Crews that light small stages, halls and building fronts need a flood light that throws any colour, or white, from the floor or from a truss. It stays outdoors in rain for days, and also works in rooms where people speak, so it must be close to silent. One person carries it, sets it down, aims it and locks it by hand, without tools. Colour and brightness come from a DMX desk. The light's address must be set on the light itself, in the dark. Mains and DMX loop on to the next light.

It is a middle-priced product: buyers compare prices, but also expect years of hire work. The maker's trade is stage and architectural lighting. Its circuit-board supplier has no metal-cored laminate, and its machines can't mould thick blocks of clear plastic.

It must hang from an M12 truss clamp, or from the crews' truss bracket, which has two cross-pinned quarter-turn studs 112 mm apart.

| Need | Target or limit |
|---|---|
| Yearly volume | 3,000 |
| Size, aimed level, over everything | 300 wide x 160 deep x 330 mm high at most |
| Mass | 6.5 kg at most |
| Beam | 15 to 30 degrees, alike for all colours |
| Power held steadily, all colours full, in air up to 40 C | 150 W at least |
| Mains | 100 to 240 V; 16 A looped through |
| Tilt | 160 degrees at least |
| Locked aim, with 2 N m of hand torque at each grip | holds 5 N m |
| Sideways push on the middle of the head, hung by its clamp | 100 N |
| Standing free, at any tilt | stable on a 15 degree slope |
| Weather | IP65, -20 to +40 C |

# The design

## What the brief turns into

Three demands pull against each other: 150 W of steady power, silence, and a sealed case. About 70% of the input becomes heat, and it can leave only through the case's skin. So the case is the heat sink.

The mechanical cases are small but specific:

- **Locking.** A hand gives 2 N m on an M6 thread. With dry, dirty threads (factor 0.3) that is 2 / (0.3 x 0.006) = 1,110 N of clamping force. With clean ones (0.2) it is 1,670 N.
- **Pushing.** 100 N sideways on a hung light bends the stand across its thin direction.
- **Standing.** The head's weight must stay between the feet while it swings.

## Main choices

| Question | Chosen | Alternative | Why it loses |
|---|---|---|---|
| Light source | 24 small four-colour LEDs, each with a lens | One large source | The same emitting area needs a lens √24 = 4.9 times as large: 149 mm across and about 66 mm deep. The head would grow by some 53 mm, from 134 to 187 mm; the limit is 160. |
| Cooling | Fins and ribs | Fan | It would hold more power in hot air, but hums and needs a bearing that survives rain. |
| Power supply | In the head, on the rear cover | Sealed box under the stand | A 35 mm supply with two 3 mm walls adds 41 mm to the 297 mm height; the limit is 330. |
| Tilt lock | Clamp bolt 17.5 mm off the axis | Clamp on the axis | With the same 22 mm washer the mean friction radius is about 8 mm. Two sides hold 2 x 1,110 x 0.15 x 0.008 = 2.7 N m; 5 are needed. |
| Body | One casting | Extruded frame with a floor plate | The floor becomes a separate piece, with a joint in the heat's path. |

## Twenty-four equal beams

The LEDs stand on a 37 mm grid, five by five. The centre is empty, and the wires come through there. Each lens has a 33 mm rim, and a black mask with 30.5 mm openings presses on it. A moulded holder centres each lens and sets its height. The packages face four ways, six each, so that all colours give the same overall beam.

Each colour has two strings of twelve LEDs at 0.58 A. Green, blue and white take 12 x 3.25 = 39 V a string, or 6 x 39 x 0.58 = 136 W in all; red and the losses bring the draw to 185 W. The regulators work up to 75% of their input voltage. From 48 V they would need 81%, so the supply gives 56 V, where they need 70%.

## Two heat paths that stay apart

A floor divides the housing into a lamp room and an electronics bay. The LED circuit is 0.4 mm laminate with filled vias, bonded to a 1.5 mm aluminium plate, which replaces the metal-cored board that we can't get. Screws press it on the floor over a 0.5 mm pad of 3 W/mK. About 116 W through 0.031 m² costs 116 x 0.0005 / (3 x 0.031) = 0.6 K on average.

The floor leads the heat to walls with 56 fins. The supply sits on the rear cover, which has 15 ribs of up to 40 mm, so its heat doesn't pass the LEDs. Above 80 C at the LED board, a thermistor turns the regulators down.

## A head that stays where it is put

The head turns on two steel bushes, held by M6 screws. On each side a wing knob's bolt runs through a curved slot in the stand's arm into the same face of the housing. It squeezes the arm on a rubber pad. Counting only the pads, wet at 0.15, two sides hold 2 x 1,110 x 0.15 x 0.0175 = 5.8 N m.

The bushes' collars keep each arm 0.4 mm into its pad, so there is drag with the knobs loose. The slot's ends stop the bolts at 29 degrees below level and 158 degrees up and over.

The stand is one bent sheet of 2.5 mm S355. Hung by its centre bolt, each half of the base takes 50 N x 171.5 mm = 8,575 N mm from the push, and half the head's weight adds 25 N x 95 mm = 2,375. Beside a keyhole slot about 50 mm of width is left, with a section modulus of 50 x 2.5² / 6 = 52 mm³: 210 MPa on average, against a yield of 355. In 2 mm sheet it would be about 330, which leaves next to nothing for the peaks near the bolt.

The axis lies 27.5 mm in front of the stand's centre bolt. This centres the level head over the bolt: it reaches 65.5 mm forward and 68.5 back. The price is stability when the head swings over the top. With the front feet 50 mm from the bolt, like the rear ones, the light would topple at 14.8 degrees aimed down, 10.7 straight up and 8.7 at the far stop; 15 are needed.

So the base's front edge and front feet stand 28 mm further forward. The light's centre of mass lies below the axis, which is 183.5 mm up, so 183.5 x (tan 15° - tan 8.7°) = 21 mm would do for the bare light, and the rest is for plugs and cables. At the far stop the bare light now stands on at least 17 degrees, as tan 8.7° + 28 / 183.5 = 0.306 = tan 17°. From the base's front edge to the ribs the light is 89 + 68.5 = 158 mm deep, within the 160.

## Water, and the warm air inside

A U-shaped gasket wraps the glass, and a round cord seals the cover. Metal meets metal at both joints, which fixes the squeeze at 25%: 2 mm to 1.5, and 3 mm to 2.25. Two weep holes at the middle of the sides drain the glass's rebate when the light is aimed up; aimed level, its lower half can hold water. Ice there could press on the seal, so top and bottom still need weep holes. In the cover's rim, 28 slots drain the fin gaps. The holes for the stand's screws are blind. A membrane vent evens out the pressure when rain cools a hot head.

## Pieces and processes

At 3,000 a year, tools for castings and mouldings are worth having; flat pieces are cut without them, or with cheap rule dies.

| Pieces | Material | Process | What it asks of the shape |
|---|---|---|---|
| Housing, bezel, rear cover | Aluminium A380 | Die-cast, passivated, powder coated; housing milled, housing and cover drilled and tapped | Draft along the pull, extra metal on milled faces |
| Yoke | Steel S355 | Laser cut, bent, drilled, tapped, powder coated | One thickness, bend radius equal to it |
| Lens mask | Aluminium 5052 | Laser cut, painted black | Webs wider than the sheet is thick |
| LED plate | Aluminium 1050 | Laser cut, bonded | Flat |
| Lenses, holders, display window | Polycarbonate | Injection moulded | Draft, no undercut, moderate sections |
| Wing knobs | PA6-GF30 | Moulded round bolt and sleeve | Cored wing |
| Two gaskets, keypad | Silicone | Compression moulded | Room to bulge |
| Heat pads, friction pads, rating plate | Silicone, EPDM, PET | Rule-die cut | Flat |
| Pivot bushes, knob sleeves | Stainless 303 | Turned | One piece for both jobs |
| Circuit boards | FR4 | Etched, machine placed, reflowed | Screws clear of copper |

Bought: tempered glass, a 250 W supply, sealed connectors, vent, grommet, quarter-turn receptacles, feet, brass spacers and fasteners.

## Order of assembly

1. Screw feet and receptacles to the yoke.
2. Fit grommet, heat pad and LED board in the housing, then spacers, holders, lenses, the LED wires and, over them, the mask.
3. Stretch the gasket over the glass, lay it in and screw down the bezel.
4. Fit the driver board and the housing's earth lug.
5. Fill the rear cover, plug in the wires and close it.
6. Set the head with its friction pads between the arms; add bushes, pivot screws, washers and knobs.

## Verdicts

| Target | Verdict |
|---|---|
| Yearly volume | Suits the processes; not costed: the price must be worked out before release |
| Size | Met: 269 x 158 x 297 mm over knobs, base and ribs, against 300 x 160 x 330 |
| Mass | Met: 5.5 kg of 6.5 |
| Beam | To be tested; estimated at 22 degrees |
| 150 W held at 40 C | Missed: estimated 136 W; about 155 W at 25 C |
| Mains | Voltage met: the supply takes 100 to 240 V. Sockets and 1.5 mm² wire are chosen for 16 A; their heating in the closed head is to be tested |
| Tilt | Met without plugs: 187 degrees against 160, and the ribs clear the base by 44 mm; with plugs and cables in, to be tested |
| Holds 5 N m | Not shown: 5.8 N m less about 0.5 for the head's own weight leaves 5.3, on guessed friction; test it wet, with settled pads, and set the bolts further off the axis if it slips |
| 100 N push | To be tested: 210 MPa on average across the base's weakest section, yield 355; higher near the bolt |
| 15 degree slope | Met by calculation without plugs: at least 17 degrees at the far stop, the worst tilt; with plugs and cables in, to be tested |
| IP65, -20 to +40 C | To be tested, once top and bottom have weep holes |
| Close to silent | No fan; whine of supply and regulators to be tested |
| Carried, aimed, locked by hand | No tools needed; the hot case's touch temperature must be worked out, and may call for a grip |
| Address set in the dark | Four keys and a window are drawn; a lit display isn't in the model yet |
| DMX control and loop | Wired in and through; to be tried with a desk |
| Truss clamp or bracket | Met in size: 13 mm hole for M12; receptacles 2 x 56 = 112 mm apart |
| Years of hire work | Open: the knobs' threads in bare aluminium need a wear test, or steel inserts |

A sample with plugs and cables in must still be tipped, at every tilt. Aimed straight up, 112 mm is left between sockets and base for plug and cable; a little further over, the outer plugs pass the truss receptacles with only about 80 mm, so they may end the tilt early. If that comes before 131 degrees, less than 160 is left in all, and the sockets must move. In hot air the LED dies may reach about 116 C, so they must be rated for 125 or more. The keypad's seal is weakest between keys and display, where its window bows; test it there first.

## Fins too small

The model that follows still has the small fins. They hold up its release, because the light falls 14 W short.

To hold 150 W, the head must shed a tenth more heat from a cooler LED board, so the housing's top and bottom fins must grow into the 33 mm of height still free. How far has to be worked out and tested; it costs weight, of which 1 kg is left, and over the truss clamp they must stay lower, as the full 33 mm would pass 183.5 - 12 - √(146.5² + 35²) = 21 mm above the base and hit an M12 wing nut.

design.py (build123d, millimetres) builds the pieces and their assembly, and ends with product, the parts list, where each made piece names the folder of its shop programs. Its other words: bodies: what moves as one, the first standing still; joins: how the copies of a body hold; joints: a tree, each at 0 in the pose drawn; after: joints that move first; holds_by: the pair that keeps a setting, or hand, or load; stops: copies that meet at the end of a range; cables: drawn only; order: each copy with the way it comes from, and how far; show: about six seconds of the product at work; comes_out: pulls right out; yearly: how many are made in a year; spec: the ratings, loads, sizes and flows of such a product. Part 1 of 2:

FILE: design.py
"""Outdoor RGBW flood light: a finned, sealed head that tilts in a floor yoke."""
from math import asin, cos, degrees, pi, radians, sin, tan

from build123d import *


# Head. Its origin is the middle of the tilt axis; z is the way the light goes, y is up.
TILT = 22                                   # above the horizontal
FACE, SEAM, BAND, REAR = 38, 28, 21, -35    # z of bezel face, bezel joint, fin roots, cover joint
HALF, SIDE_DRAFT = 113.5, 2.7               # half the width at the seam
INNER = 85                                  # centre of all the head's rounded corners
WINDOW, WINDOW_MOUTH, WINDOW_SLOPE = 93.5, 97.3, 5
FIN, FIN_FIRST, FIN_PITCH, FINS, FIN_DRAFT = 4.5, 16, 12, 6, 1.4
END_FIN, END_FIN_LEAN = 5, 11               # the heavier fin before each corner fans out
TOP_RIB, SIDE_RIB, CORNER_RIB = (6, HALF, 13), (7, HALF, 0), (99.5, 109.3, 22)   # a rib's edge (x, y) and its flank's lean
WALL = 99.6                                 # foot of the fins at the band
BAY, ROOM_DRAFT = 92.5, 1.5                 # electronics bay
FLOOR, FLOOR_BACK, SEAT = 4, 0.5, 5         # z of the floor and of the LED board's seat on it
SEAT_HALF = 89
DATUMS, DATUM_D, RELIEF = [(-19, 0), (19, 0)], 5.5, (60, 15)   # holes that the casting is screwed down by to mill it, and room for those screws
WIRE_HOLE, WIRE_WEB, GROMMET_D, GROMMET_LIP, GROMMET_SLEEVE = 14, 1.5, 18, 2, (12.5, 8)   # for a 14 x 10 sleeved grommet
GROMMET_SEAT = GROMMET_D + 2
POST, POST_END = 8, -10                     # posts for driver board and earth
STOCK = 0.5                                 # cast on the faces that are milled
LAND, LAND_END, PAD_SEAT, SEAT_WIDTH = 113.2, -28, 112, 17   # pivot lands
SIDE_PIN, END_PIN = (4.7, 15.5), (4.2, 12.5)   # diameter and depth of the holes cored in the lands from the side and from both ends
FRONT_CORE, END_CORE = 10, 101.6
WEEPS, WEEP = [(-END_CORE, 0), (END_CORE, 0)], 3.3   # drilled on into the side holes, they drain the glass's rebate
DOWELS, DOWEL, DOWEL_H = [(-END_CORE, 1.5), (END_CORE, 1.5)], 3.4, 4   # off the middle, so that the cover fits one way only
SCREW_MID, SCREW_CORNER = 107, 100          # of bezel and cover
SINK, SINK_DEPTH = 8.4, 4.4
GLASS_HALF, GLASS_T, REBATE_TOP = 100, 4, 32.6
LIP, LIP_BEAD, BEAD_AT, LIP_ROOM, GASKET_WEB = 1, 1, 97, 1.5, 1.5   # the glass's U gasket, squeezed by 25% on both faces
REBATE, GLASS_Z = GLASS_HALF + GASKET_WEB + 0.7, REBATE_TOP - LIP_ROOM - GLASS_T
SEAL, SEAL_D, GROOVE_W, SEAL_ROOM = 95, 3, 3.9, 2.25   # the cover's round gasket, squeezed by 25%
NIB, NIB_SPAN, NIB_PITCH = 1.6, GROOVE_W + 0.4, 40   # its nibs grip the groove
PITCH, POINT = {3: 0.5, 4: 0.7, 6: 1, 12: 1.5}, tan(radians(20))   # threads; a drill point's height for its radius
POST_DEPTH, SCREW_DEPTH, PIVOT_DEPTH = 6, 8.5, 12.5   # tapped lengths

# Optics
LED_PITCH, OPENING, MASK_HALF, MASK_T = 37, 30.5, 92.7, 1.5
PAD_T, PLATE_T, LED_BOARD_T, LED_BOARD_HALF, STANDOFF, STUD = 0.5, 1.5, 0.4, 88.5, 15, 8
LENS_WELL, PEBBLE_RINGS, PEBBLE_PITCH, PEBBLE_H = 10, 4, 2.4, 0.15
LENS_D, LENS_RIM, LENS_TIP, LENS_TIP_D, LENS_POCKET, LENS_BULGE = 33, 2, 1.5, 13, 8, 0.4
GATE_FLAT = 15.8                            # on the lens's rim: the gate's stub stays clear of the holder
LENS_STEP = 1.8                             # from ring to ring of pebbles, or the lens is too thick to mould
HOLDER_WALL, HOLDER_FOOT, HOLDER_WINDOW, PEG, PEG_AT = 1.2, 26.4, 12, 2, 10.5
PEG_HOLE, BOARD_WIRE_HOLE = PEG + 0.2, GROMMET_SLEEVE[0] + 0.5
LEDS = [(i * LED_PITCH, j * LED_PITCH) for j in range(-2, 3) for i in range(-2, 3) if i or j]
STANDOFFS = [(i * k * LED_PITCH, j * k * LED_PITCH) for k in (0.5, 1.5) for i in (-1, 1) for j in (-1, 1)]
BOARD_SCREWS = [at for k in (-1.5, -0.5, 0.5, 1.5) for i in (-1, 1) for at in ((i * 73, k * LED_PITCH), (k * LED_PITCH, i * 84.5))]   # round the rim
LED_HOLES = STANDOFFS + BOARD_SCREWS
LED_TOP = SEAT + PAD_T + PLATE_T + LED_BOARD_T

# Rear cover
RIM_HALF, COVER_WALL = 111, 3
DOME_HALF, BACK, THICK = 94, -56, 5         # raised back, and its thickness at seal and sockets
DRAIN, DRAIN_Y = (7, 3), 99.8               # through the rim, at the foot of the top and bottom fin gaps
DRAINS = [(i * x, j * DRAIN_Y) for x in [FIN_FIRST + (k - 0.5) * FIN_PITCH for k in range(FINS + 1)] for i in (-1, 1) for j in (-1, 1)]
SOCKET_Y, SOCKET_PITCH, SOCKET_LENGTH = 69, 38, 24   # above the axis, so that the plugs clear the base when it aims up
SOCKET_HOLE, SOCKET_SCREWS, SOCKET_FLANGE = 24, [(-9.5, 12), (9.5, -12)], 3   # D size: top left and bottom right from outside
SOCKETS = [((k - 1.5) * SOCKET_PITCH, SOCKET_Y) for k in range(4)]   # mains in and out, DMX in and out
SOCKET_PINS = [(-5, 0), (0, 5), (5, 0)]
XLR_MALE, XLR_FEMALE = (2, 0, 1), (0, 2, 1)   # which of these are pins 1, 2 and 3 of IEC 61076-2-103: DMX common, data minus, data plus
FLAT_SEAL, FLAT_SEAL_ROOM = 1, 0.8          # under sockets and breather, free and squeezed
VENT, COVER_EARTH, EARTH = (72, 36), (-74, 30), (-45, 0)
RIB, RIB_H, RIB_ARCH, RIB_FOOT, RIB_SHORT, RIB_LONG = 3.6, 40, 150, -84, 70, 104   # cooling ribs behind the supply and beside the keys
PANEL_Y, PANEL_POST = 20, -46.3
DISPLAY_Y, DISPLAY, KEY_Y, KEY_PITCH, KEY_HOLE = 9.5, (43, 16), -11, 16, 13
KEYS = [((k - 1.5) * KEY_PITCH, KEY_Y) for k in range(4)]
KEYPAD, KEYPAD_T, KEYPAD_BEAD, KEYPAD_ROOM = (69, 43), 1, (1.2, 1), 1.5   # its bead's width and height; squeezed by 25% less the window's bow
KEY_D, KEY_H, KEY_BAR = 7.5, 7, -1.5        # the keys, and the bead between them and the display
PANE, PANE_T, PANE_CORNER, PANE_BOSS = (89, 63), 4, 6, -48.5   # the display's window, stiff enough to press the bead between keys and display
PANE_SCREWS = [(-38, -16), (-38, 16), (0, -25), (0, 25), (38, -16), (38, 16)]   # over two diameters from its edge
FRAME_DRAFT = 5                             # of the frame under the window
PANE_Z, BOSS_END = BACK - KEYPAD_ROOM, BACK - 6   # the window's seat; the bosses that keep the supply's holes blind

# Electronics, each in its own frame, parts toward the rear
BOARD_T, BOARD_HOLE, BOARD_CORNER = 1.6, 3.2, 3
SUPPLY_AT, SUPPLY, SUPPLY_BASE, SUPPLY_HOLES = (0, -50), (127, 76.2, 35), 1.5, (115.6, 64.8)   # the 3 x 5 inch format
INSIDE = BACK + COVER_WALL
SUPPLY_Z, SUPPLY_HOLE = INSIDE + PAD_T, 4   # it sheds its heat into the cover's ribs, away from the LEDs
TERMINAL_X, TERMINAL_PITCH, TERMINAL_H = 50, 9.5, 15
TERMINALS = {"live": (-1, 1), "neutral": (-1, 0), "earth": (-1, -1), "plus": (1, -0.5), "minus": (1, 0.5)}   # end of the supply, place in the row
DRIVER_Y, DRIVER, DRIVER_HOLES = 51, (170, 72), (160, 58)
CONTROL, CONTROL_HOLES = (110, 56), (50, 46)
LED_PLUGS = {"J1": (-13.5, 0), "J2": (13.5, 0), "J3": (0, 12.5)}   # two halves of the array, thermistor
DRIVER_PLUGS = {"J1": (68, 29), "J2": (-32, 29), "J3": (32, 29), "J4": (12, 29), "J5": (-60, 29)}
CONTROL_PLUGS = {"J1": (-49.5, 11), "J2": (-49.5, -7)}   # DMX, driver board
CORE, CORE_RING, HARNESS, BEND = 1.3, 3.8, 4, 3.5   # the LEDs' single cores and their circle in the grommet, the control cable, all for 105 C; bend radii in diameters
THROUGH_WIRE, SUPPLY_WIRE = 2.8, 2.4        # silicone wire for 180 C: 1.5 mm2 for the 16 A that loop through and their earth, 0.75 mm2 at the supply
LUG_T, LUG_LENGTH, STAR_T = 0.8, 18.3, 0.5   # earth lugs and their toothed washers

# Yoke
SHEET, BEND_R, FOOT_H = 2.5, 2.5, 9.5
PAD, PAD_WIDTH, PAD_SQUEEZE = 4, 16, 0.5    # friction pad of 80 Shore A, and what the knob presses it by
ARM_IN = PAD_SEAT + PAD - PAD_SQUEEZE
ARM_OUT, BASE_TOP = ARM_IN + SHEET, FOOT_H + SHEET
BASE_FRONT, BASE_REAR, WAIST, WAIST_END = 89, 61, 39, 76   # longer in front, or the light topples when its head swings over the top
PIVOT_Y, PIVOT_Z = -27.5, 183.5
BUSH_D, BUSH_BORE, JOURNAL = 8, 6.1, ARM_OUT - PAD_SEAT + 0.1
COLLAR_D, BUSH_LENGTH = 11, JOURNAL + 0.9
SLOT_R, SLOT_W, TILT_DOWN, TILT_UP = 17.5, 6.5, -28, 157
PAD_HOLES = [(BUSH_D + 0.2, (0, 0)), (6.2, (SLOT_R, 0))]
OVAL, OVALS = (11, 15.5), [(-16, 29.5), (9, 29.5), (34, 29.5), (-5, 57), (21, 57), (7.5, 80)]
EYE, EYES = 5, [(-16.5, 57), (47, 57)]
CLAMP_HOLE = 13                             # M12 truss clamp
KEYHOLE, KEYHOLE_R, KEYHOLE_SLOT, KEYHOLE_FROM, KEYHOLE_ARC = 11, 25, 6.5, 160, 68
FEET = [(i * 103.5, y) for i in (-1, 1) for y in (11 - BASE_FRONT, BASE_REAR - 11)]
FOOT_SEAT = 2.8                             # rubber and washer under the screw's head
LOCKS, LOCK_SCREW, LOCK_FLANGE, LOCK_HOLE = [(-56, 0), (56, 0)], 15, 2.5, 16
LOCK_SCREWS = [(x, y + j * LOCK_SCREW) for x, y in LOCKS for j in (-1, 1)]
LOCK_DRILL, LOCK_SINK = 3.4, 6.72           # ISO 10642 M3, flush where the truss bracket lies
LABEL, LABEL_AT, LABEL_T, LABEL_CORNER = (52, 25), (85, 38.5), 0.5, 2

# Knob
WASHER_D, WASHER_T, HUB_D, HUB_H = 22, 2, 15, 5.5
WING, WING_W, WING_TIP, WING_H, KNOB_WALL, KNOB_TURN = 49, 19, 3.3, 9, 2.3, 72
BOLT_LENGTH, BOLT_HEAD_AT = 25, BUSH_LENGTH

UP, DOWN = (Align.CENTER, Align.CENTER, Align.MIN), (Align.CENTER, Align.CENTER, Align.MAX)


def corners(size, x=0, y=0):
    return [(x + i * size[0] / 2, y + j * size[1] / 2) for i in (-1, 1) for j in (-1, 1)]


SCREWS = corners((2 * SCREW_CORNER, 2 * SCREW_CORNER)) + [(SCREW_MID, 0), (0, SCREW_MID), (-SCREW_MID, 0), (0, -SCREW_MID)]
DRIVER_SCREWS = corners(DRIVER_HOLES) + [(0, DRIVER_HOLES[1] / 2)]   # one more among the plugs
SUPPLY_SCREWS, BAY_POSTS = corners(SUPPLY_HOLES, *SUPPLY_AT), [(x, DRIVER_Y - y) for x, y in DRIVER_SCREWS]
PANEL_POSTS, PANE_HOLES = corners(CONTROL_HOLES, 0, PANEL_Y), [(x, PANEL_Y + y) for x, y in PANE_SCREWS]
SOCKET_HOLES = [(x - u, y + v) for x, y in SOCKETS for u, v in SOCKET_SCREWS]   # from outside, x runs to the left


def level(z):
    return Plane.XY.offset(z)


def places(points, z, down=False):
    return [Location((x, y, z), (0, 180 * down, 0)) for x, y in points]


SIDE_CORES = [Location((LAND, 0, z), (0, 90, 0)) for z in (-SLOT_R, -SLOT_R / 2, 0, FRONT_CORE)]


def square(half, mode=Mode.ADD):
    """A square whose corners are rounded about (INNER, INNER)."""
    return RectangleRounded(2 * half, 2 * half, half - INNER, mode=mode)


def rims(part, *heights):
    """The level edges at these heights."""
    return part.edges().filter_by(lambda e: any(abs((e @ 0).Z - z) + abs((e @ 1).Z - z) < 0.01 for z in heights))


def drilled(d, depth):
    """Depth of the tap drill's full diameter."""
    return depth + 2 * PITCH[d]


def tap(d, depth, at):
    """Blind tapped holes, with the tap drill's run-out and point."""
    core, deep = (d - PITCH[d]) / 2, drilled(d, depth)
    with BuildPart(mode=Mode.PRIVATE) as hole:
        with BuildSketch(Plane.XZ):
            Polygon((0, 0), (0, -deep - POINT * core), (core, -deep), (core, -depth), (d / 2, -depth), (d / 2, 0), align=None)
        revolve()
    with Locations(*at):
        add(hole.part, mode=Mode.SUBTRACT)


def band(half, width):
    with BuildSketch() as ring:
        square(half + width / 2)
        square(half - width / 2, mode=Mode.SUBTRACT)
    return ring.sketch


def groove_cutter(depth):
    """The seal's groove, from z = 0 down, with drafted walls."""
    with BuildPart() as groove:
        with BuildSketch():
            square(SEAL + GROOVE_W / 2)
        extrude(amount=-depth, taper=3)
        with BuildSketch(level(-depth)):
            square(SEAL - GROOVE_W / 2 + depth * sin(radians(3)))
        extrude(amount=depth, taper=3, mode=Mode.SUBTRACT)
        fillet(rims(groove, -depth), 0.6)
    return groove.part


def flank(rib, y):
    return rib[0] + (y - rib[1]) * tan(radians(rib[2])), y


def fin_gaps(rib):
    """The gaps between the fins of one side; they widen toward the rear."""
    length, out = BAND - REAR + STOCK, HALF + 8
    with BuildPart() as gaps:
        with BuildSketch(level(REAR - STOCK)) as section:
            Polygon(flank(rib, WALL), (INNER + 3, WALL), flank(CORNER_RIB, WALL - 1.3), flank(CORNER_RIB, out), flank(rib, out), align=None)
            with Locations(*[(FIN_FIRST + k * FIN_PITCH, WALL) for k in range(FINS)]):
                Rectangle(FIN, out, mode=Mode.SUBTRACT)
            with Locations((INNER, INNER)):
                Rectangle(END_FIN, out, rotation=-END_FIN_LEAN, mode=Mode.SUBTRACT)
            fillet(section.vertices(), 1)
            offset(amount=length * sin(radians(FIN_DRAFT)))
        extrude(amount=length, taper=FIN_DRAFT)
        fillet(rims(gaps, BAND), 0.6)
        mirror(about=Plane.YZ)
    return gaps.part


def cores(at, d, depth):
    with BuildPart() as pins:
        with Locations(*at):
            Cone(d / 2 - 0.6, d / 2, depth, align=DOWN)
    return pins.part


def housing_casting():
    with BuildPart() as casting:
        with BuildSketch(level(SEAM)):
            square(HALF)
        extrude(amount=REAR - STOCK - SEAM, taper=SIDE_DRAFT)
        with BuildSketch(level(SEAM)):
            Rectangle(2 * LAND, SEAT_WIDTH)
        extrude(amount=LAND_END - SEAM, taper=0.7)
        with PolarLocations(0, 2):
            add([fin_gaps(TOP_RIB), Rot(Z=90) * fin_gaps(SIDE_RIB), cores(SIDE_CORES, *SIDE_PIN)], mode=Mode.SUBTRACT)
        with BuildSketch(level(SEAM)):      # lamp room
            square(WINDOW)
        extrude(amount=FLOOR - SEAM, taper=ROOM_DRAFT, mode=Mode.SUBTRACT)
        with BuildSketch(level(REAR - STOCK)):   # electronics bay
            square(BAY)
        extrude(amount=FLOOR_BACK - REAR + STOCK, taper=ROOM_DRAFT, mode=Mode.SUBTRACT)
        with BuildSketch(level(FLOOR)):
            square(SEAT_HALF)
        extrude(amount=SEAT + STOCK - FLOOR, taper=10)
        with BuildSketch(level(FLOOR)):
            RectangleRounded(*RELIEF, 3)
        extrude(amount=SEAT + STOCK - FLOOR, taper=-10, mode=Mode.SUBTRACT)
        with Locations(*places(BAY_POSTS + [EARTH], FLOOR_BACK, True)):
            Cone(POST / 2 + 0.5, POST / 2, FLOOR_BACK - POST_END, align=UP)
        fillet(rims(casting, FLOOR, FLOOR_BACK), 1)
        with Locations(*places(DATUMS, FLOOR_BACK)):
            Cone(DATUM_D / 2, DATUM_D / 2 + 0.3, FLOOR - FLOOR_BACK, align=UP, mode=Mode.SUBTRACT)
        with Locations((0, 0, FLOOR_BACK)):
            Cone(WIRE_HOLE / 2 - STOCK, WIRE_HOLE / 2 - STOCK + 0.1, WIRE_WEB + STOCK, align=UP, mode=Mode.SUBTRACT)
            with Locations((0, 0, WIRE_WEB + STOCK)):
                Cone(GROMMET_SEAT / 2 + 1, GROMMET_SEAT / 2 + 1.5, SEAT - FLOOR_BACK - WIRE_WEB, align=UP, mode=Mode.SUBTRACT)
        fillet(rims(casting, FLOOR_BACK + WIRE_WEB + STOCK).sort_by(SortBy.LENGTH)[-1], 0.8)
        with Locations(*places(SCREWS, SEAM)):   # leads for the tap drill
            Cone(1.25, 1.45, 4, align=DOWN, mode=Mode.SUBTRACT)
        with BuildSketch(level(SEAM)):      # rebate that centres the glass in its gasket
            square(REBATE)
        extrude(amount=GLASS_Z - LIP_ROOM - SEAM, taper=7, mode=Mode.SUBTRACT)
        fillet(rims(casting, GLASS_Z - LIP_ROOM).filter_by(lambda e: max(abs(e.center().X), abs(e.center().Y)) > WINDOW + 2), 0.6)
        add(cores(places(WEEPS, SEAM) + places(DOWELS, REAR - STOCK, True), *END_PIN), mode=Mode.SUBTRACT)
    return casting.part


def make_housing():
    with BuildPart() as housing:
        add(housing_casting())
        split(bisect_by=level(REAR))
        with BuildSketch(level(SEAT)):
            square(SEAT_HALF)
        extrude(amount=2 * STOCK, mode=Mode.SUBTRACT)
        with Locations((0, 0, FLOOR_BACK + WIRE_WEB + STOCK)):   # the grommet's hole and seat are milled, so that no flash cuts it
            CounterBoreHole(WIRE_HOLE / 2, GROMMET_SEAT / 2, STOCK, WIRE_WEB + STOCK)
        for side in (-1, 1):                # seats for the friction pads
            with BuildSketch(Plane.YZ.offset(side * PAD_SEAT)):
                with Locations((0, REAR / 2)):
                    SlotCenterToCenter(-REAR, SEAT_WIDTH, rotation=90)
            extrude(amount=side * PAD, mode=Mode.SUBTRACT)
        tap(6, PIVOT_DEPTH, [Location((side * PAD_SEAT, 0, z), (0, side * 90, 0)) for side in (-1, 1) for z in (0, -SLOT_R)])
        tap(4, SCREW_DEPTH, places(SCREWS, SEAM))
        tap(3, SCREW_DEPTH, places(SCREWS, REAR, True))
        tap(4, POST_DEPTH, places([EARTH], POST_END, True))
        tap(3, POST_DEPTH, places(BAY_POSTS, POST_END, True))
        with Locations(*places(LED_HOLES, SEAT)):   # tapped M3
            Hole(1.5, SEAT - FLOOR_BACK)
        with Locations(*places(WEEPS, FRONT_CORE)):
            Cylinder(WEEP / 2, SEAM - FRONT_CORE, align=UP, mode=Mode.SUBTRACT)
            Cone(0, WEEP / 2, POINT * WEEP / 2, align=DOWN, mode=Mode.SUBTRACT)
    return housing.part


def make_bezel():
    with BuildPart() as bezel:
        with BuildSketch(level(SEAM)):
            square(HALF)
        extrude(amount=FACE - SEAM, taper=3)
        fillet(bezel.edges().group_by(Axis.Z)[-1], 0.8)
        chamfer(bezel.edges().group_by(Axis.Z)[0], 0.3)
        with BuildSketch(level(FACE)):
            square(WINDOW_MOUTH)
        with BuildSketch(level(FACE - WINDOW_SLOPE)):
            square(WINDOW)
        loft(ruled=True, mode=Mode.SUBTRACT)
        with BuildSketch():
            square(WINDOW)
        extrude(amount=FACE, mode=Mode.SUBTRACT)
        with BuildSketch(level(SEAM)):      # rebate for the glass in its gasket
            square(REBATE)
        extrude(amount=REBATE_TOP - SEAM, taper=5, mode=Mode.SUBTRACT)
        with BuildSketch(level(SEAM)):      # cored between the screws
            with PolarLocations(0, 4):
                with Locations(*[(i * (INNER + SINK) / 2, SCREW_MID + 0.5) for i in (-1, 1)]):
                    SlotOverall(INNER - SINK, 6.5)
        extrude(amount=FACE - SEAM - 3.5, taper=4, mode=Mode.SUBTRACT)
        fillet(rims(bezel, REBATE_TOP, FACE - 3.5).filter_by(lambda e: max(abs(e.center().X), abs(e.center().Y)) > WINDOW + 2), 0.5)
        with Locations(*places(SCREWS, FACE)):
            Cone(SINK / 2 - 0.35, SINK / 2, SINK_DEPTH, align=DOWN, mode=Mode.SUBTRACT)
        with Locations(*places(SCREWS, SEAM)):
            Cone(2.7, 2.25, FACE - SINK_DEPTH - SEAM, align=UP, mode=Mode.SUBTRACT)
    return bezel.part

def cover_ribs():
    with BuildPart() as ribs:
        with BuildSketch(level(BACK)):
            for x in (k * FIN_PITCH for k in range(-7, 8)):
                length = RIB_SHORT if abs(x) < PANE[0] / 2 else RIB_LONG
                with Locations((x, RIB_FOOT + length / 2)):
                    SlotOverall(length, RIB, rotation=90)
        extrude(amount=-RIB_H - 1, taper=FIN_DRAFT)
        with Locations((0, 0, BACK - RIB_H + RIB_ARCH)):
            Cylinder(RIB_ARCH, 2 * HALF, rotation=(90, 0, 0), mode=Mode.INTERSECT)
    return ribs.part

def cover_casting():
    with BuildPart() as cover:
        with BuildSketch(level(REAR)):
            square(RIM_HALF)
        extrude(amount=-COVER_WALL, taper=3)
        with BuildSketch(level(REAR)):
            square(SEAL + GROOVE_W + 0.2)
        extrude(amount=-THICK, taper=5)
        with BuildSketch(level(REAR)):
            square(DOME_HALF)
        extrude(amount=BACK - REAR, taper=3)
        fillet(rims(cover, BACK), COVER_WALL + 1.5)
        fillet(rims(cover, REAR - COVER_WALL, REAR - THICK), 0.8)
        add(cover_ribs())
        fillet(cover.edges(Select.LAST).group_by(Axis.Z)[-1], 1)
        with Locations(*places(SUPPLY_SCREWS, BACK)):
            Cone(POST / 2, POST / 2 + 0.5, BACK - BOSS_END, align=DOWN)
        with BuildSketch(level(BACK)):      # the window seats on this frame, which fixes the keypad's squeeze
            with Locations((0, PANEL_Y)):
                RectangleRounded(*PANE, PANE_CORNER)
        extrude(amount=-KEYPAD_ROOM, taper=FRAME_DRAFT)
        with BuildSketch(level(PANE_Z)):
            with Locations((0, PANEL_Y)):
                RectangleRounded(KEYPAD[0] + 0.8, KEYPAD[1] + 0.8, BOARD_CORNER)
        extrude(amount=KEYPAD_ROOM, taper=FRAME_DRAFT, mode=Mode.SUBTRACT)
        with BuildSketch(level(REAR)):
            square(DOME_HALF - COVER_WALL)
        extrude(amount=INSIDE - REAR, taper=3, mode=Mode.SUBTRACT)
        with Locations(Location((0, 0, REAR))):
            add(groove_cutter(SEAL_ROOM), mode=Mode.SUBTRACT)
        with BuildSketch(level(INSIDE)):    # thicker where it is tapped
            with Locations((0, SOCKET_Y)):
                RectangleRounded(4 * SOCKET_PITCH, SOCKET_PITCH - 4, 5)
            with Locations(VENT):
                Circle(11)
        extrude(amount=THICK - COVER_WALL, taper=10)
        with Locations(*places(PANEL_POSTS + [COVER_EARTH], INSIDE)):
            Cone(POST / 2 + 0.5, POST / 2, PANEL_POST - INSIDE, align=UP)
        with Locations(*places(PANE_HOLES, INSIDE)):
            Cone(POST / 2 + 0.5, POST / 2, PANE_BOSS - INSIDE, align=UP)
        fillet(rims(cover, INSIDE), 1.2)
        with BuildSketch(level(BACK)):
            with Locations(*SOCKETS):
                Circle(SOCKET_HOLE / 2)
            with Locations((0, PANEL_Y + DISPLAY_Y)):
                RectangleRounded(*DISPLAY, 1.5)
            with Locations(*[(x, PANEL_Y + y) for x, y in KEYS]):
                Circle(KEY_HOLE / 2)
        extrude(amount=THICK, taper=-4, mode=Mode.SUBTRACT)
        with Locations(*places(SCREWS, REAR)):
            Cone(2.1, 1.85, COVER_WALL, align=DOWN, mode=Mode.SUBTRACT)
        with BuildSketch(level(REAR)):
            with Locations(*DRAINS):
                SlotOverall(*DRAIN)
        extrude(amount=-THICK, taper=-4, mode=Mode.SUBTRACT)
        with Locations(*places(DOWELS, REAR)):
            Cone(DOWEL / 2, DOWEL / 2 - 0.3, DOWEL_H, align=UP)
    return cover.part


def make_rear_cover():
    with BuildPart() as cover:
        add(cover_casting())
        tap(3, POST_DEPTH, places(PANEL_POSTS, PANEL_POST) + places(SUPPLY_SCREWS, INSIDE) + places(PANE_HOLES, PANE_Z, True))
        tap(4, POST_DEPTH, places([COVER_EARTH], PANEL_POST))
        with Locations(*places(SOCKET_HOLES, BACK + THICK)):
            Hole(1.5, THICK)
        with Locations((*VENT, BACK + THICK)):   # M12 x 1.5 for the breather
            Hole(6, THICK)
    return cover.part


def make_gasket():
    """A round cord, which can't topple, with nibs that keep it in the upturned cover."""
    with BuildPart() as gasket:
        with BuildSketch():
            add(band(SEAL, SEAL_D))
        extrude(amount=SEAL_D / 2, both=True)
        fillet(gasket.edges().filter_by(Plane.XY), SEAL_D / 2 - 0.1)
        with PolarLocations(SEAL, 4):
            with GridLocations(0, NIB_PITCH, 1, 5):
                Cylinder(NIB / 2, NIB_SPAN, rotation=(0, 90, 0))
    return gasket.part


def make_glass_gasket():
    """Stretched over the glass's edge: it seals both faces, and keeps the glass off the metal"""
    with BuildPart() as gasket:
        with BuildSketch():
            add(band(BEAD_AT, 2 * LIP_BEAD))
        extrude(amount=GLASS_T / 2 + LIP + LIP_BEAD, both=True)
        fillet(gasket.edges().filter_by(Plane.XY), LIP_BEAD - 0.15)
        with BuildSketch():
            square(GLASS_HALF + GASKET_WEB)
            square(WINDOW + 0.3, mode=Mode.SUBTRACT)
        extrude(amount=GLASS_T / 2 + LIP, both=True)
        with BuildSketch():
            square(GLASS_HALF)
        extrude(amount=GLASS_T / 2, both=True, mode=Mode.SUBTRACT)
    return gasket.part


def make_glass():
    with BuildPart() as glass:
        with BuildSketch():
            square(GLASS_HALF)
        extrude(amount=GLASS_T)
    return glass.part


def make_lens_mask():
    with BuildPart() as mask:
        with BuildSketch():
            square(MASK_HALF)
            with Locations(*LEDS):
                Circle(OPENING / 2, mode=Mode.SUBTRACT)
            with Locations(*STANDOFFS):
                Circle(1.7, mode=Mode.SUBTRACT)
        extrude(amount=MASK_T)
    return mask.part


def pebble():
    with BuildPart() as cap:
        with BuildSketch(Plane.XZ):
            with BuildLine():
                crown = TangentArc((0, PEBBLE_H), (PEBBLE_PITCH / 2 - 0.1, 0), tangent=(1, 0))
                Polyline(crown @ 1, (0, 0), crown @ 0)
            make_face()
        revolve()
    return cap.part


def make_lens():
    """A collimator of 22 degrees: the LED shines into the pocket, the curved wall reflects the side rays forward, and the pebbles blend them."""
    rim, face, pocket, well = STANDOFF - LENS_RIM, OPENING / 2 - 0.3, LENS_POCKET / 2, LENS_WELL / 2
    rings = [(well + (PEBBLE_RINGS - k - 0.5) * PEBBLE_PITCH, STANDOFF - k * LENS_STEP) for k in range(PEBBLE_RINGS)]
    treads = [(r + side * (PEBBLE_PITCH / 2 - 0.04), z) for r, z in rings for side in (1, -1)]
    with BuildPart() as lens:
        with BuildSketch(Plane.XZ):
            with BuildLine():
                roof = TangentArc((0, 5), (pocket - 0.3, 6), tangent=(1, 0))
                Polyline(roof @ 1, (pocket, LENS_TIP), (LENS_TIP_D / 2, LENS_TIP))
                SagittaArc((LENS_TIP_D / 2, LENS_TIP), (face, rim), -LENS_BULGE)
                dome = TangentArc((0, 10.7), (well - 0.3, 8.8), tangent=(1, 0))
                Polyline((face, rim), (LENS_D / 2, rim), (LENS_D / 2, STANDOFF), *treads[1:], dome @ 1)
                Line(dome @ 0, roof @ 0)
            make_face()
        revolve()
        split(bisect_by=Plane.XZ.offset(GATE_FLAT), keep=Keep.BOTTOM)
        with Locations(*[Pos(Z=z) * at for r, z in rings for at in PolarLocations(r, int(2 * pi * r / PEBBLE_PITCH))]):
            add(pebble())
    return lens.part


def make_lens_holder():
    seat, rim, wall = STANDOFF - LENS_RIM, LENS_D / 2 + 0.1, HOLDER_WALL
    foot, window, top = HOLDER_FOOT / 2, HOLDER_WINDOW / 2, STANDOFF - 0.3
    with BuildPart() as holder:
        with BuildSketch(Plane.XZ):
            Polygon((window, 0), (foot, 0), (rim + 0.2, seat - wall), (rim + wall - 0.1, seat - wall), (rim + wall, top), (rim + 0.05, top),
                    (rim, seat), (rim - 0.8, seat), (foot - wall + 0.3, wall), (window + 0.1, wall), align=None)
        revolve()
        with Locations((0, -PEG_AT), (0, PEG_AT)):
            Cone(PEG / 2 - 0.05, PEG / 2, LED_BOARD_T + PLATE_T - 0.2, align=DOWN)
    return holder.part


def led_board_outline():
    with BuildSketch() as outline:
        square(LED_BOARD_HALF)
        Circle(BOARD_WIRE_HOLE / 2, mode=Mode.SUBTRACT)
        with Locations(*LED_HOLES):
            Circle(BOARD_HOLE / 2, mode=Mode.SUBTRACT)
    return outline.sketch


def led_layer(thickness):
    with BuildPart() as layer:
        with BuildSketch():
            add(led_board_outline())
            with Locations(*[(x, y + i * PEG_AT) for x, y in LEDS for i in (-1, 1)]):
                Circle(PEG_HOLE / 2, mode=Mode.SUBTRACT)
        extrude(amount=thickness)
    return layer.part


def make_led_board():
    return led_layer(LED_BOARD_T)


def make_led_plate():
    """The LED board's aluminium back, bonded to it all over with 0.1 of heat-conducting prepreg"""
    return led_layer(PLATE_T)


def make_thermal_pad():
    with BuildPart() as pad:
        add(led_board_outline())
        extrude(amount=PAD_T)
    return pad.part


def board(size, holes, hole=BOARD_HOLE, thickness=BOARD_T):
    with BuildPart() as bare:
        with BuildSketch():
            RectangleRounded(*size, BOARD_CORNER)
            with Locations(*holes):
                Circle(hole / 2, mode=Mode.SUBTRACT)
        extrude(amount=thickness)
    return bare.part


def make_supply_pad():
    return board(SUPPLY[:2], corners(SUPPLY_HOLES), SUPPLY_HOLE, PAD_T)


def make_driver_board():
    return board(DRIVER, DRIVER_SCREWS)


def make_control_board():
    return board(CONTROL, corners(CONTROL_HOLES))


def make_keypad():
    """A mat that seals the key holes; its bead runs round the keys and round the display"""
    (width, height), inset = KEYPAD_BEAD, 0.7
    x, y = KEYPAD[0] / 2 - inset - width, KEYPAD[1] / 2 - inset - width
    with BuildPart() as keypad:
        with BuildSketch():
            RectangleRounded(2 * (x + width), 2 * (y + width), BOARD_CORNER)
            for low, high in ((-y, KEY_BAR - width / 2), (KEY_BAR + width / 2, y)):
                with Locations((0, (low + high) / 2)):
                    RectangleRounded(2 * x, high - low, BOARD_CORNER - width, mode=Mode.SUBTRACT)
        extrude(amount=KEYPAD_T + height)
        fillet(keypad.edges().group_by(Axis.Z)[-1], width / 2 - 0.1)
        with BuildSketch():
            RectangleRounded(*KEYPAD, BOARD_CORNER)
            with Locations((0, DISPLAY_Y)):
                RectangleRounded(*DISPLAY, 1.5, mode=Mode.SUBTRACT)
        extrude(amount=KEYPAD_T)
        with Locations(*KEYS):
            Cone(KEY_D / 2, KEY_D / 2 - 0.2, KEY_H, align=UP)
        fillet(keypad.edges().group_by(Axis.Z)[-1], 0.8)
    return keypad.part


def make_display_window():
    """Covers the display and clamps the keypad"""
    with BuildPart() as pane:
        with BuildSketch():
            RectangleRounded(*PANE, PANE_CORNER)
        extrude(amount=PANE_T, taper=1)
        fillet(pane.edges().group_by(Axis.Z)[-1], 0.8)
        for d, at in ((KEY_D + 1, KEYS), (3.5, PANE_SCREWS)):
            with Locations(*at):
                Cone(d / 2, d / 2 + 0.1, PANE_T, align=UP, mode=Mode.SUBTRACT)
    return pane.part


def make_rating_plate():
    with BuildPart() as plate:
        with BuildSketch():
            RectangleRounded(*LABEL, LABEL_CORNER)
        extrude(amount=LABEL_T)
    return plate.part


def yoke_arm():
    """One arm above its bend; x of the sketch is the product's y, and y the height."""
    root = BASE_TOP + BEND_R
    with BuildSketch() as arm:
        with BuildLine():
            Polyline((-BASE_FRONT, root), (-BASE_FRONT, 22), (-62, 26))
            ThreePointArc((-62, 26), (-38, 36.2), (-22, 57))
            ThreePointArc((-22, 57), (-14.5, 94.5), (-32.5, 150.5))
            Line((-32.5, 150.5), (-45, 163))
            ThreePointArc((-45, 163), (-50.5, 171), (-52, 180))
            ThreePointArc((-52, 180), (-48.5, 185.5), (-41, 188.5))
            ThreePointArc((-41, 188.5), (-33, 190.5), (-26.5, 195))
            ThreePointArc((-26.5, 195), (-21, 198.5), (-14, 200.5))
            ThreePointArc((-14, 200.5), (-9, 199), (-6, 194))
            ThreePointArc((-6, 194), (19, 123), (53.5, 56.5))
            ThreePointArc((53.5, 56.5), (54.5, 53), (54, 50))
            ThreePointArc((54, 50), (54, 37.5), (BASE_REAR, 26.5))
            Polyline((BASE_REAR, 26.5), (BASE_REAR, root), (-BASE_FRONT, root))
        make_face()
        with Locations(*OVALS):
            Ellipse(OVAL[0] / 2, OVAL[1] / 2, mode=Mode.SUBTRACT)
        with Locations(*EYES):
            Circle(EYE / 2, mode=Mode.SUBTRACT)
        with Locations((PIVOT_Y, PIVOT_Z)):
            Circle(BUSH_D / 2 + 0.2, mode=Mode.SUBTRACT)
            SlotArc(CenterArc((0, 0), SLOT_R, -TILT_UP, TILT_UP - TILT_DOWN, mode=Mode.PRIVATE), SLOT_W, mode=Mode.SUBTRACT)
    return arm.sketch


def yoke_base():
    """The base between its bends, before the screws' holes are drilled."""
    with BuildSketch() as base:
        with Locations((0, (BASE_REAR - BASE_FRONT) / 2)):
            Rectangle(2 * (ARM_IN - BEND_R), BASE_FRONT + BASE_REAR)
        for side, edge in ((1, BASE_REAR), (-1, BASE_FRONT)):
            sag = edge - WAIST
            radius = (WAIST_END ** 2 + sag ** 2) / (2 * sag)
            with Locations((0, side * (WAIST + radius))):
                Circle(radius, mode=Mode.SUBTRACT)
        Circle(CLAMP_HOLE / 2, mode=Mode.SUBTRACT)
        with PolarLocations(KEYHOLE_R, 2, KEYHOLE_FROM):
            Circle(KEYHOLE / 2, mode=Mode.SUBTRACT)
        with PolarLocations(0, 2, KEYHOLE_FROM):
            SlotArc(CenterArc((0, 0), KEYHOLE_R, 0, KEYHOLE_ARC, mode=Mode.PRIVATE), KEYHOLE_SLOT, mode=Mode.SUBTRACT)
        with Locations(*LOCKS):             # for the quarter-turn studs
            Circle(LOCK_HOLE / 2, mode=Mode.SUBTRACT)
    return base.sketch


def make_yoke():
    with BuildPart() as yoke:
        with BuildSketch(Plane.YZ.offset(ARM_IN)):
            add(yoke_arm())
        extrude(amount=SHEET)
        with BuildSketch(Plane.XZ.offset(-BASE_REAR)):   # this plane faces forward
            with Locations((ARM_IN - BEND_R, BASE_TOP + BEND_R)):
                Circle(BEND_R + SHEET)
                Circle(BEND_R, mode=Mode.SUBTRACT)
                Rectangle(BEND_R + SHEET, BEND_R + SHEET, align=(Align.MIN, Align.MAX), mode=Mode.INTERSECT)
        extrude(amount=BASE_FRONT + BASE_REAR)
        mirror(about=Plane.YZ)
        with BuildSketch(level(FOOT_H)):
            add(yoke_base())
        extrude(amount=SHEET)
        with Locations(*places(FEET, BASE_TOP)):   # tapped M4
            Hole(2, SHEET)
        with Locations(*places(LOCK_SCREWS, FOOT_H, True)):
            CounterSinkHole(LOCK_DRILL / 2, LOCK_SINK / 2, SHEET, 90)
    return yoke.part


def make_friction_pad():
    with BuildPart() as pad:
        with BuildSketch():
            with Locations((SLOT_R / 2, 0)):
                SlotCenterToCenter(SLOT_R, PAD_WIDTH)
            for d, at in PAD_HOLES:
                with Locations(at):
                    Circle(d / 2, mode=Mode.SUBTRACT)
        extrude(amount=PAD)
    return pad.part


def ring(outer, bore, height):
    with BuildPart() as part:
        Cylinder(outer / 2, height, align=UP)
        Hole(bore / 2)
    return part.part


def make_pivot_bush():
    """The pivot screw seats on one, whose collar keeps the arm pressed into its pad, so that the head stays put with the knobs loose.
    Another, in the knob, carries the clamp's force"""
    with BuildPart() as bush:
        Cylinder(BUSH_D / 2, JOURNAL, align=UP)
        with Locations((0, 0, JOURNAL)):
            Cylinder(COLLAR_D / 2, BUSH_LENGTH - JOURNAL, align=UP)
        Hole(BUSH_BORE / 2)
    return bush.part


def knob_bolt():
    """ISO 4017 M6, moulded into the knob."""
    with BuildPart() as bolt:
        with BuildSketch():
            RegularPolygon(5, 6, major_radius=False)
        extrude(amount=4)
        Cylinder(3, BOLT_LENGTH, align=DOWN)
    return bolt.part


def knob_insert():
    """The bolt in its sleeve, as they stand in the mould."""
    with BuildPart() as insert:
        add(make_pivot_bush())
        Cylinder(BUSH_D / 2, BUSH_LENGTH, align=UP)
        with Locations((0, 0, BOLT_HEAD_AT)):
            add(knob_bolt())
    return insert.part


def wing_outline():
    """A diamond, rounded at its hub and its tips."""
    tip = WING / 2 - WING_TIP
    lean = asin((WING_W / 2 - WING_TIP) / tip)
    x, y = tip + WING_TIP / sin(lean), WING_W / 2 / cos(lean)
    with BuildSketch() as wing:
        Polygon((x, 0), (0, y), (-x, 0), (0, -y), align=None)
        fillet(wing.vertices().group_by(Axis.X)[1], WING_W / 2)
        fillet(wing.vertices().filter_by_position(Axis.Y, -1, 1), WING_TIP)
    return wing.sketch


def make_wing_knob():
    top = HUB_H + WING_H
    with BuildPart() as knob:
        with BuildSketch(level(HUB_H)):
            add(wing_outline())
        extrude(amount=WING_H - 0.6, taper=1)
        fillet(knob.edges().group_by(Axis.Z)[-1], 0.6)
        with BuildSketch(level(top - 0.6)):   # raised panel
            offset(wing_outline(), -1.2)
        extrude(amount=0.6, taper=30)
        Cone(HUB_D / 2 - 0.2, HUB_D / 2, HUB_H, align=UP)
        with BuildSketch(level(HUB_H)) as pockets:   # cored from behind
            offset(wing_outline(), -KNOB_WALL)
            Rectangle(HUB_D + 2, WING_W, mode=Mode.SUBTRACT)
            fillet(pockets.vertices().filter_by_position(Axis.X, -HUB_D, HUB_D), 1)
        extrude(amount=WING_H - KNOB_WALL - 0.4, taper=1, mode=Mode.SUBTRACT)
        add(knob_insert(), mode=Mode.SUBTRACT)
    return knob.part


# Bought parts
def cap_screw(d, length):
    """ISO 4762; the M6 has the low head of DIN 7984, which the wing clears when the pad is pressed hard."""
    head, high, key = {3: (5.5, 3, 2.5), 4: (7, 4, 3), 6: (10, 4, 4)}[d]
    with BuildPart() as screw:
        Cylinder(head / 2, high, align=UP)
        chamfer(screw.edges().group_by(Axis.Z)[-1], d / 12)
        Cylinder(d / 2, length, align=DOWN)
        with BuildSketch(level(high)):
            RegularPolygon(key / 2, 6, major_radius=False)
        extrude(amount=-0.6 * high, mode=Mode.SUBTRACT)
    return screw.part


def pan_screw(d, length):
    head, high = {3: (5.6, 2.4), 4: (8, 3.1)}[d]
    with BuildPart() as screw:
        Cylinder(head / 2, high, align=UP)
        fillet(screw.edges().group_by(Axis.Z)[-1], 0.55 * high)
        Cylinder(d / 2, length, align=DOWN)
        with BuildSketch(level(high)):
            Rectangle(d, d / 4)
            Rectangle(d / 4, d)
        extrude(amount=-0.55 * high, mode=Mode.SUBTRACT)
    return screw.part


def sunk_screw(length):
    """ISO 10642 M3."""
    with BuildPart() as screw:
        Cone(1.5, LOCK_SINK / 2, LOCK_SINK / 2 - 1.5, align=DOWN)
        Cylinder(1.5, length, align=DOWN)
        with BuildSketch():
            RegularPolygon(1, 6, major_radius=False)
        extrude(amount=-1.1, mode=Mode.SUBTRACT)
    return screw.part


def lock_nut():
    with BuildPart() as nut:
        with BuildSketch():
            RegularPolygon(2.75, 6, major_radius=False)
        extrude(amount=2.4)
        Cylinder(2.6, 4, align=UP)
        fillet(nut.edges().group_by(Axis.Z)[-1], 0.6)
        Hole(1.5)
    return nut.part


def standoff():
    """Clamps the LED board and carries the mask"""
    with BuildPart() as post:
        with BuildSketch():
            RegularPolygon(2.75, 6, major_radius=False)
        extrude(amount=STANDOFF)
        Cylinder(1.5, STUD, align=DOWN)
        with Locations((0, 0, STANDOFF)):
            Hole(1.5, 6)
    return post.part

def foot():
    with BuildPart() as part:
        Cone(7.3, 9, FOOT_H, align=UP)
        fillet(part.edges().group_by(Axis.Z)[0], 1)
        Hole(2.15)
        Cylinder(4.5, FOOT_H - FOOT_SEAT, align=UP, mode=Mode.SUBTRACT)
    return part.part


def receptacle():
    """Takes the cross-pinned quarter-turn stud of a truss bracket from below."""
    with BuildPart() as part:
        with BuildSketch():
            Circle(19)
            Rectangle(22.5, 38, mode=Mode.INTERSECT)
        extrude(amount=LOCK_FLANGE / 2, taper=-12)
        extrude(part.faces().sort_by(Axis.Z)[-1], LOCK_FLANGE / 2, taper=12)
        Cylinder(10.3, 13.3, align=UP)
        fillet(part.edges().group_by(Axis.Z)[-1], 4.5)
        with Locations((0, 0, LOCK_FLANGE)):
            Cylinder(8.3, 7.5, align=UP, mode=Mode.SUBTRACT)
        with BuildSketch():
            Circle(4.2)
            SlotOverall(15, 3.5)
            with Locations((0, LOCK_SCREW), (0, -LOCK_SCREW)):
                Circle(1.7)
        extrude(amount=LOCK_FLANGE, mode=Mode.SUBTRACT)
    return part.part


def socket_flange():
    with BuildSketch() as flange:
        RectangleRounded(26, 31, 3.5)
        with Locations(*SOCKET_SCREWS):
            Circle(1.6, mode=Mode.SUBTRACT)
    return flange.sketch

def socket():
    """A sealed D-size panel connector with three poles, its flange on z = 0"""
    with BuildPart() as part:
        add(socket_flange())
        extrude(amount=SOCKET_FLANGE)
        Cylinder(SOCKET_HOLE / 2 - 0.2, SOCKET_LENGTH - 5, align=DOWN)
        with Locations(*SOCKET_PINS):
            Cylinder(1.2, SOCKET_LENGTH, align=DOWN)
        with Locations((0, 0, SOCKET_FLANGE)):
            Hole(9.5, 15)
    return part.part


def socket_seal():
    """Lies under a socket's flange"""
    with BuildPart() as seal:
        add(socket_flange())
        extrude(amount=FLAT_SEAL)
        Hole(SOCKET_HOLE / 2)
    return seal.part


def socket_cap():
    """Plugs a socket that is not in use"""
    with BuildPart() as cap:
        Cylinder(11.5, 2.5, align=UP)
        Cylinder(9.9, 5, align=DOWN)
        Cylinder(8, 5, align=DOWN, mode=Mode.SUBTRACT)
        Box(10, 2, 7, align=UP)
    return cap.part


def breather():
    """Evens out the pressure when rain cools the head"""
    with BuildPart() as vent:
        with BuildSketch():
            RegularPolygon(8, 6, major_radius=False)
        extrude(amount=3)
        Cylinder(7.5, 6, align=UP)
        Cylinder(6, 6, align=DOWN)
        Cylinder(3.5, 6, align=DOWN, mode=Mode.SUBTRACT)
    return vent.part


def grommet():
    """Lines the wire hole, and with its sleeve the one in the LED board"""
    with BuildPart() as part:
        with Locations((0, 0, -GROMMET_LIP), (0, 0, WIRE_WEB)):
            Cylinder(GROMMET_D / 2, GROMMET_LIP, align=UP)
        fillet(part.edges().filter_by(GeomType.CIRCLE), 0.8)
        Cylinder(WIRE_HOLE / 2, WIRE_WEB, align=UP)
        Cylinder(GROMMET_SLEEVE[0] / 2, GROMMET_SLEEVE[1], align=UP)
        Hole(5)
    return part.part


def terminal_place(name):
    return TERMINALS[name][0] * TERMINAL_X, TERMINALS[name][1] * TERMINAL_PITCH


def power_supply():
    """Isolated 56 V, with screw terminals for the mains at one end and for its output at the other"""
    length, width, height = SUPPLY
    with BuildPart() as supply:
        Box(length, width, SUPPLY_BASE, align=UP)
        Box(2 * TERMINAL_X - 14, width, height, align=UP)
        with Locations(*map(terminal_place, TERMINALS)):
            Box(12, TERMINAL_PITCH, TERMINAL_H - 2, align=UP)
            Cylinder(3.2, TERMINAL_H, align=UP)
        with Locations(*corners(SUPPLY_HOLES)):
            Hole(SUPPLY_HOLE / 2)
    return supply.part


def earth_lug():
    with BuildPart() as lug:
        with BuildSketch():
            Circle(4.25)
            Rectangle(8, 3.4, align=(Align.MIN, Align.CENTER))
            Circle(2.15, mode=Mode.SUBTRACT)
        extrude(amount=LUG_T)
        with BuildSketch(Plane.YZ.offset(7.8)):
            with Locations((0, 2)):
                Circle(2.45)
        extrude(amount=LUG_LENGTH - 7.8)
    return lug.part


HEAD = Location((0, PIVOT_Y, PIVOT_Z), (90 - TILT, 0, 0))
MASK_Z, SEALED = LED_TOP + STANDOFF, BACK - FLAT_SEAL_ROOM
LUGS = [Location((*EARTH, POST_END), (0, 180, 0)), Location((*COVER_EARTH, PANEL_POST), (0, 0, 90))]
DRIVER_AT, CONTROL_AT = Location((0, DRIVER_Y, POST_END), (180, 0, 0)), Location((0, PANEL_Y, PANEL_POST + BOARD_T), (0, 180, 0))


def on_head(points, z, down=False):
    return [HEAD * place for place in places(points, z, down)]


def on_sides(x, behind=0, turn=0):
    """Left, then right; z of the part points outward, and its x to the head's rear."""
    return [HEAD * Plane((side * x, 0, -behind), (0, 0, -1), (side, 0, 0)).location * Rot(0, 0, side * turn) for side in (-1, 1)]


def single(z, y=0, down=False):
    return on_head([(0, y)], z, down)[0]


if __name__ == "__main__":
    lens, holder, knob, pad = make_lens(), make_lens_holder(), make_wing_knob(), make_friction_pad()
    m3x6, m3x8, connector, knob_x = pan_screw(3, 6), pan_screw(3, 8), socket(), ARM_OUT + WASHER_T
    bush, sockets = make_pivot_bush(), on_head(SOCKETS, SEALED, True)
    assembly = Compound(children=[
        Location() * make_yoke(),  # Yoke-1
        *[at * foot() for at in places(FEET, 0)],  # Foot
        *[at * pan_screw(4, 5) for at in places(FEET, FOOT_H - FOOT_SEAT, True)],  # Foot screw
        Pos(*LABEL_AT, BASE_TOP) * make_rating_plate(),  # Rating plate-1
        *[at * receptacle() for at in places(LOCKS, BASE_TOP)],  # Receptacle
        *[at * sunk_screw(10) for at in places(LOCK_SCREWS, FOOT_H, True)],  # Receptacle screw
        *[at * lock_nut() for at in places(LOCK_SCREWS, BASE_TOP + LOCK_FLANGE)],  # Receptacle nut
        HEAD * make_housing(),  # Housing-1
        single(SEAT) * make_thermal_pad(),  # Thermal pad-1
        single(SEAT + PAD_T) * make_led_plate(),  # LED plate-1
        single(LED_TOP - LED_BOARD_T) * make_led_board(),  # LED board-1
        *[at * standoff() for at in on_head(STANDOFFS, LED_TOP)],  # Standoff
        *[at * m3x8 for at in on_head(BOARD_SCREWS, LED_TOP)],  # Board screw
        *[at * holder for at in on_head(LEDS, LED_TOP)],  # Lens holder
        *[at * lens for at in on_head(LEDS, LED_TOP)],  # Lens
        single(MASK_Z) * make_lens_mask(),  # Lens mask-1
        *[at * m3x6 for at in on_head(STANDOFFS, MASK_Z + MASK_T)],  # Mask screw
        single(GLASS_Z + GLASS_T / 2) * make_glass_gasket(),  # Glass gasket-1
        single(GLASS_Z) * make_glass(),  # Glass-1
        HEAD * make_bezel(),  # Bezel-1
        *[at * cap_screw(4, 12) for at in on_head(SCREWS, FACE - SINK_DEPTH)],  # Bezel screw
        single(FLOOR_BACK) * grommet(),  # Grommet-1
        HEAD * DRIVER_AT * make_driver_board(),  # Driver board-1
        *[at * m3x6 for at in on_head(BAY_POSTS, POST_END - BOARD_T, True)],  # Inner screw
        HEAD * make_rear_cover(),  # Rear cover-1
        single(REAR - SEAL_ROOM + SEAL_D / 2) * make_gasket(),  # Gasket-1
        on_head([SUPPLY_AT], INSIDE)[0] * make_supply_pad(),  # Supply pad-1
        on_head([SUPPLY_AT], SUPPLY_Z)[0] * power_supply(),  # Power supply-1
        HEAD * CONTROL_AT * make_control_board(),  # Control board-1
        *[at * m3x6 for at in on_head(SUPPLY_SCREWS, SUPPLY_Z + SUPPLY_BASE) + on_head(PANEL_POSTS, PANEL_POST + BOARD_T)],  # Inner screw
        single(BACK, PANEL_Y, True) * make_keypad(),  # Keypad-1
        single(PANE_Z, PANEL_Y, True) * make_display_window(),  # Display window-1
        *[at * m3x8 for at in on_head(PANE_HOLES, PANE_Z - PANE_T, True)],  # Window screw
        *[at * socket_seal() for at in on_head(SOCKETS, BACK, True)],  # Socket seal
        sockets[0] * connector,  # Mains inlet-1
        sockets[1] * connector,  # Mains outlet-1
        sockets[2] * connector,  # DMX inlet-1
        sockets[3] * connector,  # DMX outlet-1
        *[at * m3x8 for at in on_head(SOCKET_HOLES, SEALED - SOCKET_FLANGE, True)],  # Socket screw
        *[at * socket_cap() for at in on_head(SOCKETS, SEALED - SOCKET_FLANGE, True)],  # Socket cap
        on_head([VENT], BACK, True)[0] * ring(16, 12.2, FLAT_SEAL),  # Breather seal-1
        on_head([VENT], SEALED, True)[0] * breather(),  # Breather-1
        *[HEAD * at * ring(8, 4.3, STAR_T) for at in LUGS],  # Toothed washer
        *[HEAD * at * Pos(Z=STAR_T) * earth_lug() for at in LUGS],  # Earth lug
        *[HEAD * at * Pos(Z=STAR_T + LUG_T) * pan_screw(4, 6) for at in LUGS],  # Earth screw
        *[at * cap_screw(3, 10) for at in on_head(SCREWS, REAR - COVER_WALL, True)],  # Cover screw
        *[at * pad for at in on_sides(PAD_SEAT)],  # Friction pad
        *[at * bush for at in on_sides(PAD_SEAT)],  # Pivot bush
        *[at * cap_screw(6, 16) for at in on_sides(PAD_SEAT + BUSH_LENGTH)],  # Pivot screw
        *[at * ring(WASHER_D, 6.6, WASHER_T) for at in on_sides(ARM_OUT, SLOT_R)],  # Knob washer
        *[at * knob for at in on_sides(knob_x, SLOT_R, KNOB_TURN)],  # Wing knob
        *[at * bush for at in on_sides(knob_x, SLOT_R)],  # Knob sleeve
        *[at * knob_bolt() for at in on_sides(knob_x + BOLT_HEAD_AT, SLOT_R, KNOB_TURN)],  # Knob bolt
    ])


def spot(x, y, z):
    return list((HEAD * Pos(x, y, z)).position)


def way(x, y, z):
    return list(Vector(x, y, z).rotate(Axis.X, 90 - TILT))


def cable(d, colour, first, leaves, *points):
    """Through points of the head; it leaves the first along the given way, and the last item is the way it arrives."""
    points, arrives = [first, *points[:-1]], points[-1]
    ways = [leaves, *[tuple(Vector(c) - Vector(a)) for a, c in zip(points, points[2:])], arrives]
    return {"d": d, "finish": colour + " plastic", "through": [["head", spot(*p), way(*Vector(w).normalized())] for p, w in zip(points, ways)]}


def laid(d, *points):
    """A grey lead that runs straight between these corners of the head, and takes each on its bend radius."""
    path = Wire(FilletPolyline(*points, radius=BEND * d).edges())
    stations = [(edge @ t, edge % t) for edge in path.order_edges() for t in (0, 0.5)] + [(path @ 1, path % 1)]
    return {"d": d, "finish": "grey plastic", "through": [["head", spot(*p), way(*w)] for p, w in stations]}


def core(start, back, through, end, arch=11):
    """From the driver's plug back into the bay, forward through the grommet, and over into the LED board's plug."""
    low, high = start[2] - back, LED_TOP + arch
    return laid(CORE, start, (*start[:2], low), (*through, low), (*through, high), (*end, high), (*end, LED_TOP + 5))


def pin(connector, pole):
    return SOCKETS[connector][0] - SOCKET_PINS[pole][0], SOCKET_Y + SOCKET_PINS[pole][1], SEALED + SOCKET_LENGTH


def terminal(name):
    return tuple(Vector(SUPPLY_AT) + (*terminal_place(name), SUPPLY_Z + TERMINAL_H))


def driver_plug(name, along=0):
    return tuple((DRIVER_AT * Pos(*DRIVER_PLUGS[name], BOARD_T + 5) * Pos(X=along)).position)


def control_plug(name, along=0):
    return tuple((CONTROL_AT * Pos(*CONTROL_PLUGS[name], BOARD_T + 2) * Pos(Y=along)).position)


def copies(name, count, first=1):
    return [f"{name}-{k}" for k in range(first, first + count)]


def put(names, direction, travel):
    return {"put": names, "from": direction, "travel": travel}


def made(name, material, finish, **more):
    return {name: {"folder": name.lower().replace(" ", "_"), "material": material, "finish": finish, **more}}


def thread(d, start, end, male=False):
    return {"male": male, "d": d, "pitch": PITCH[d], "from": [0, 0, start], "to": [0, 0, end]}
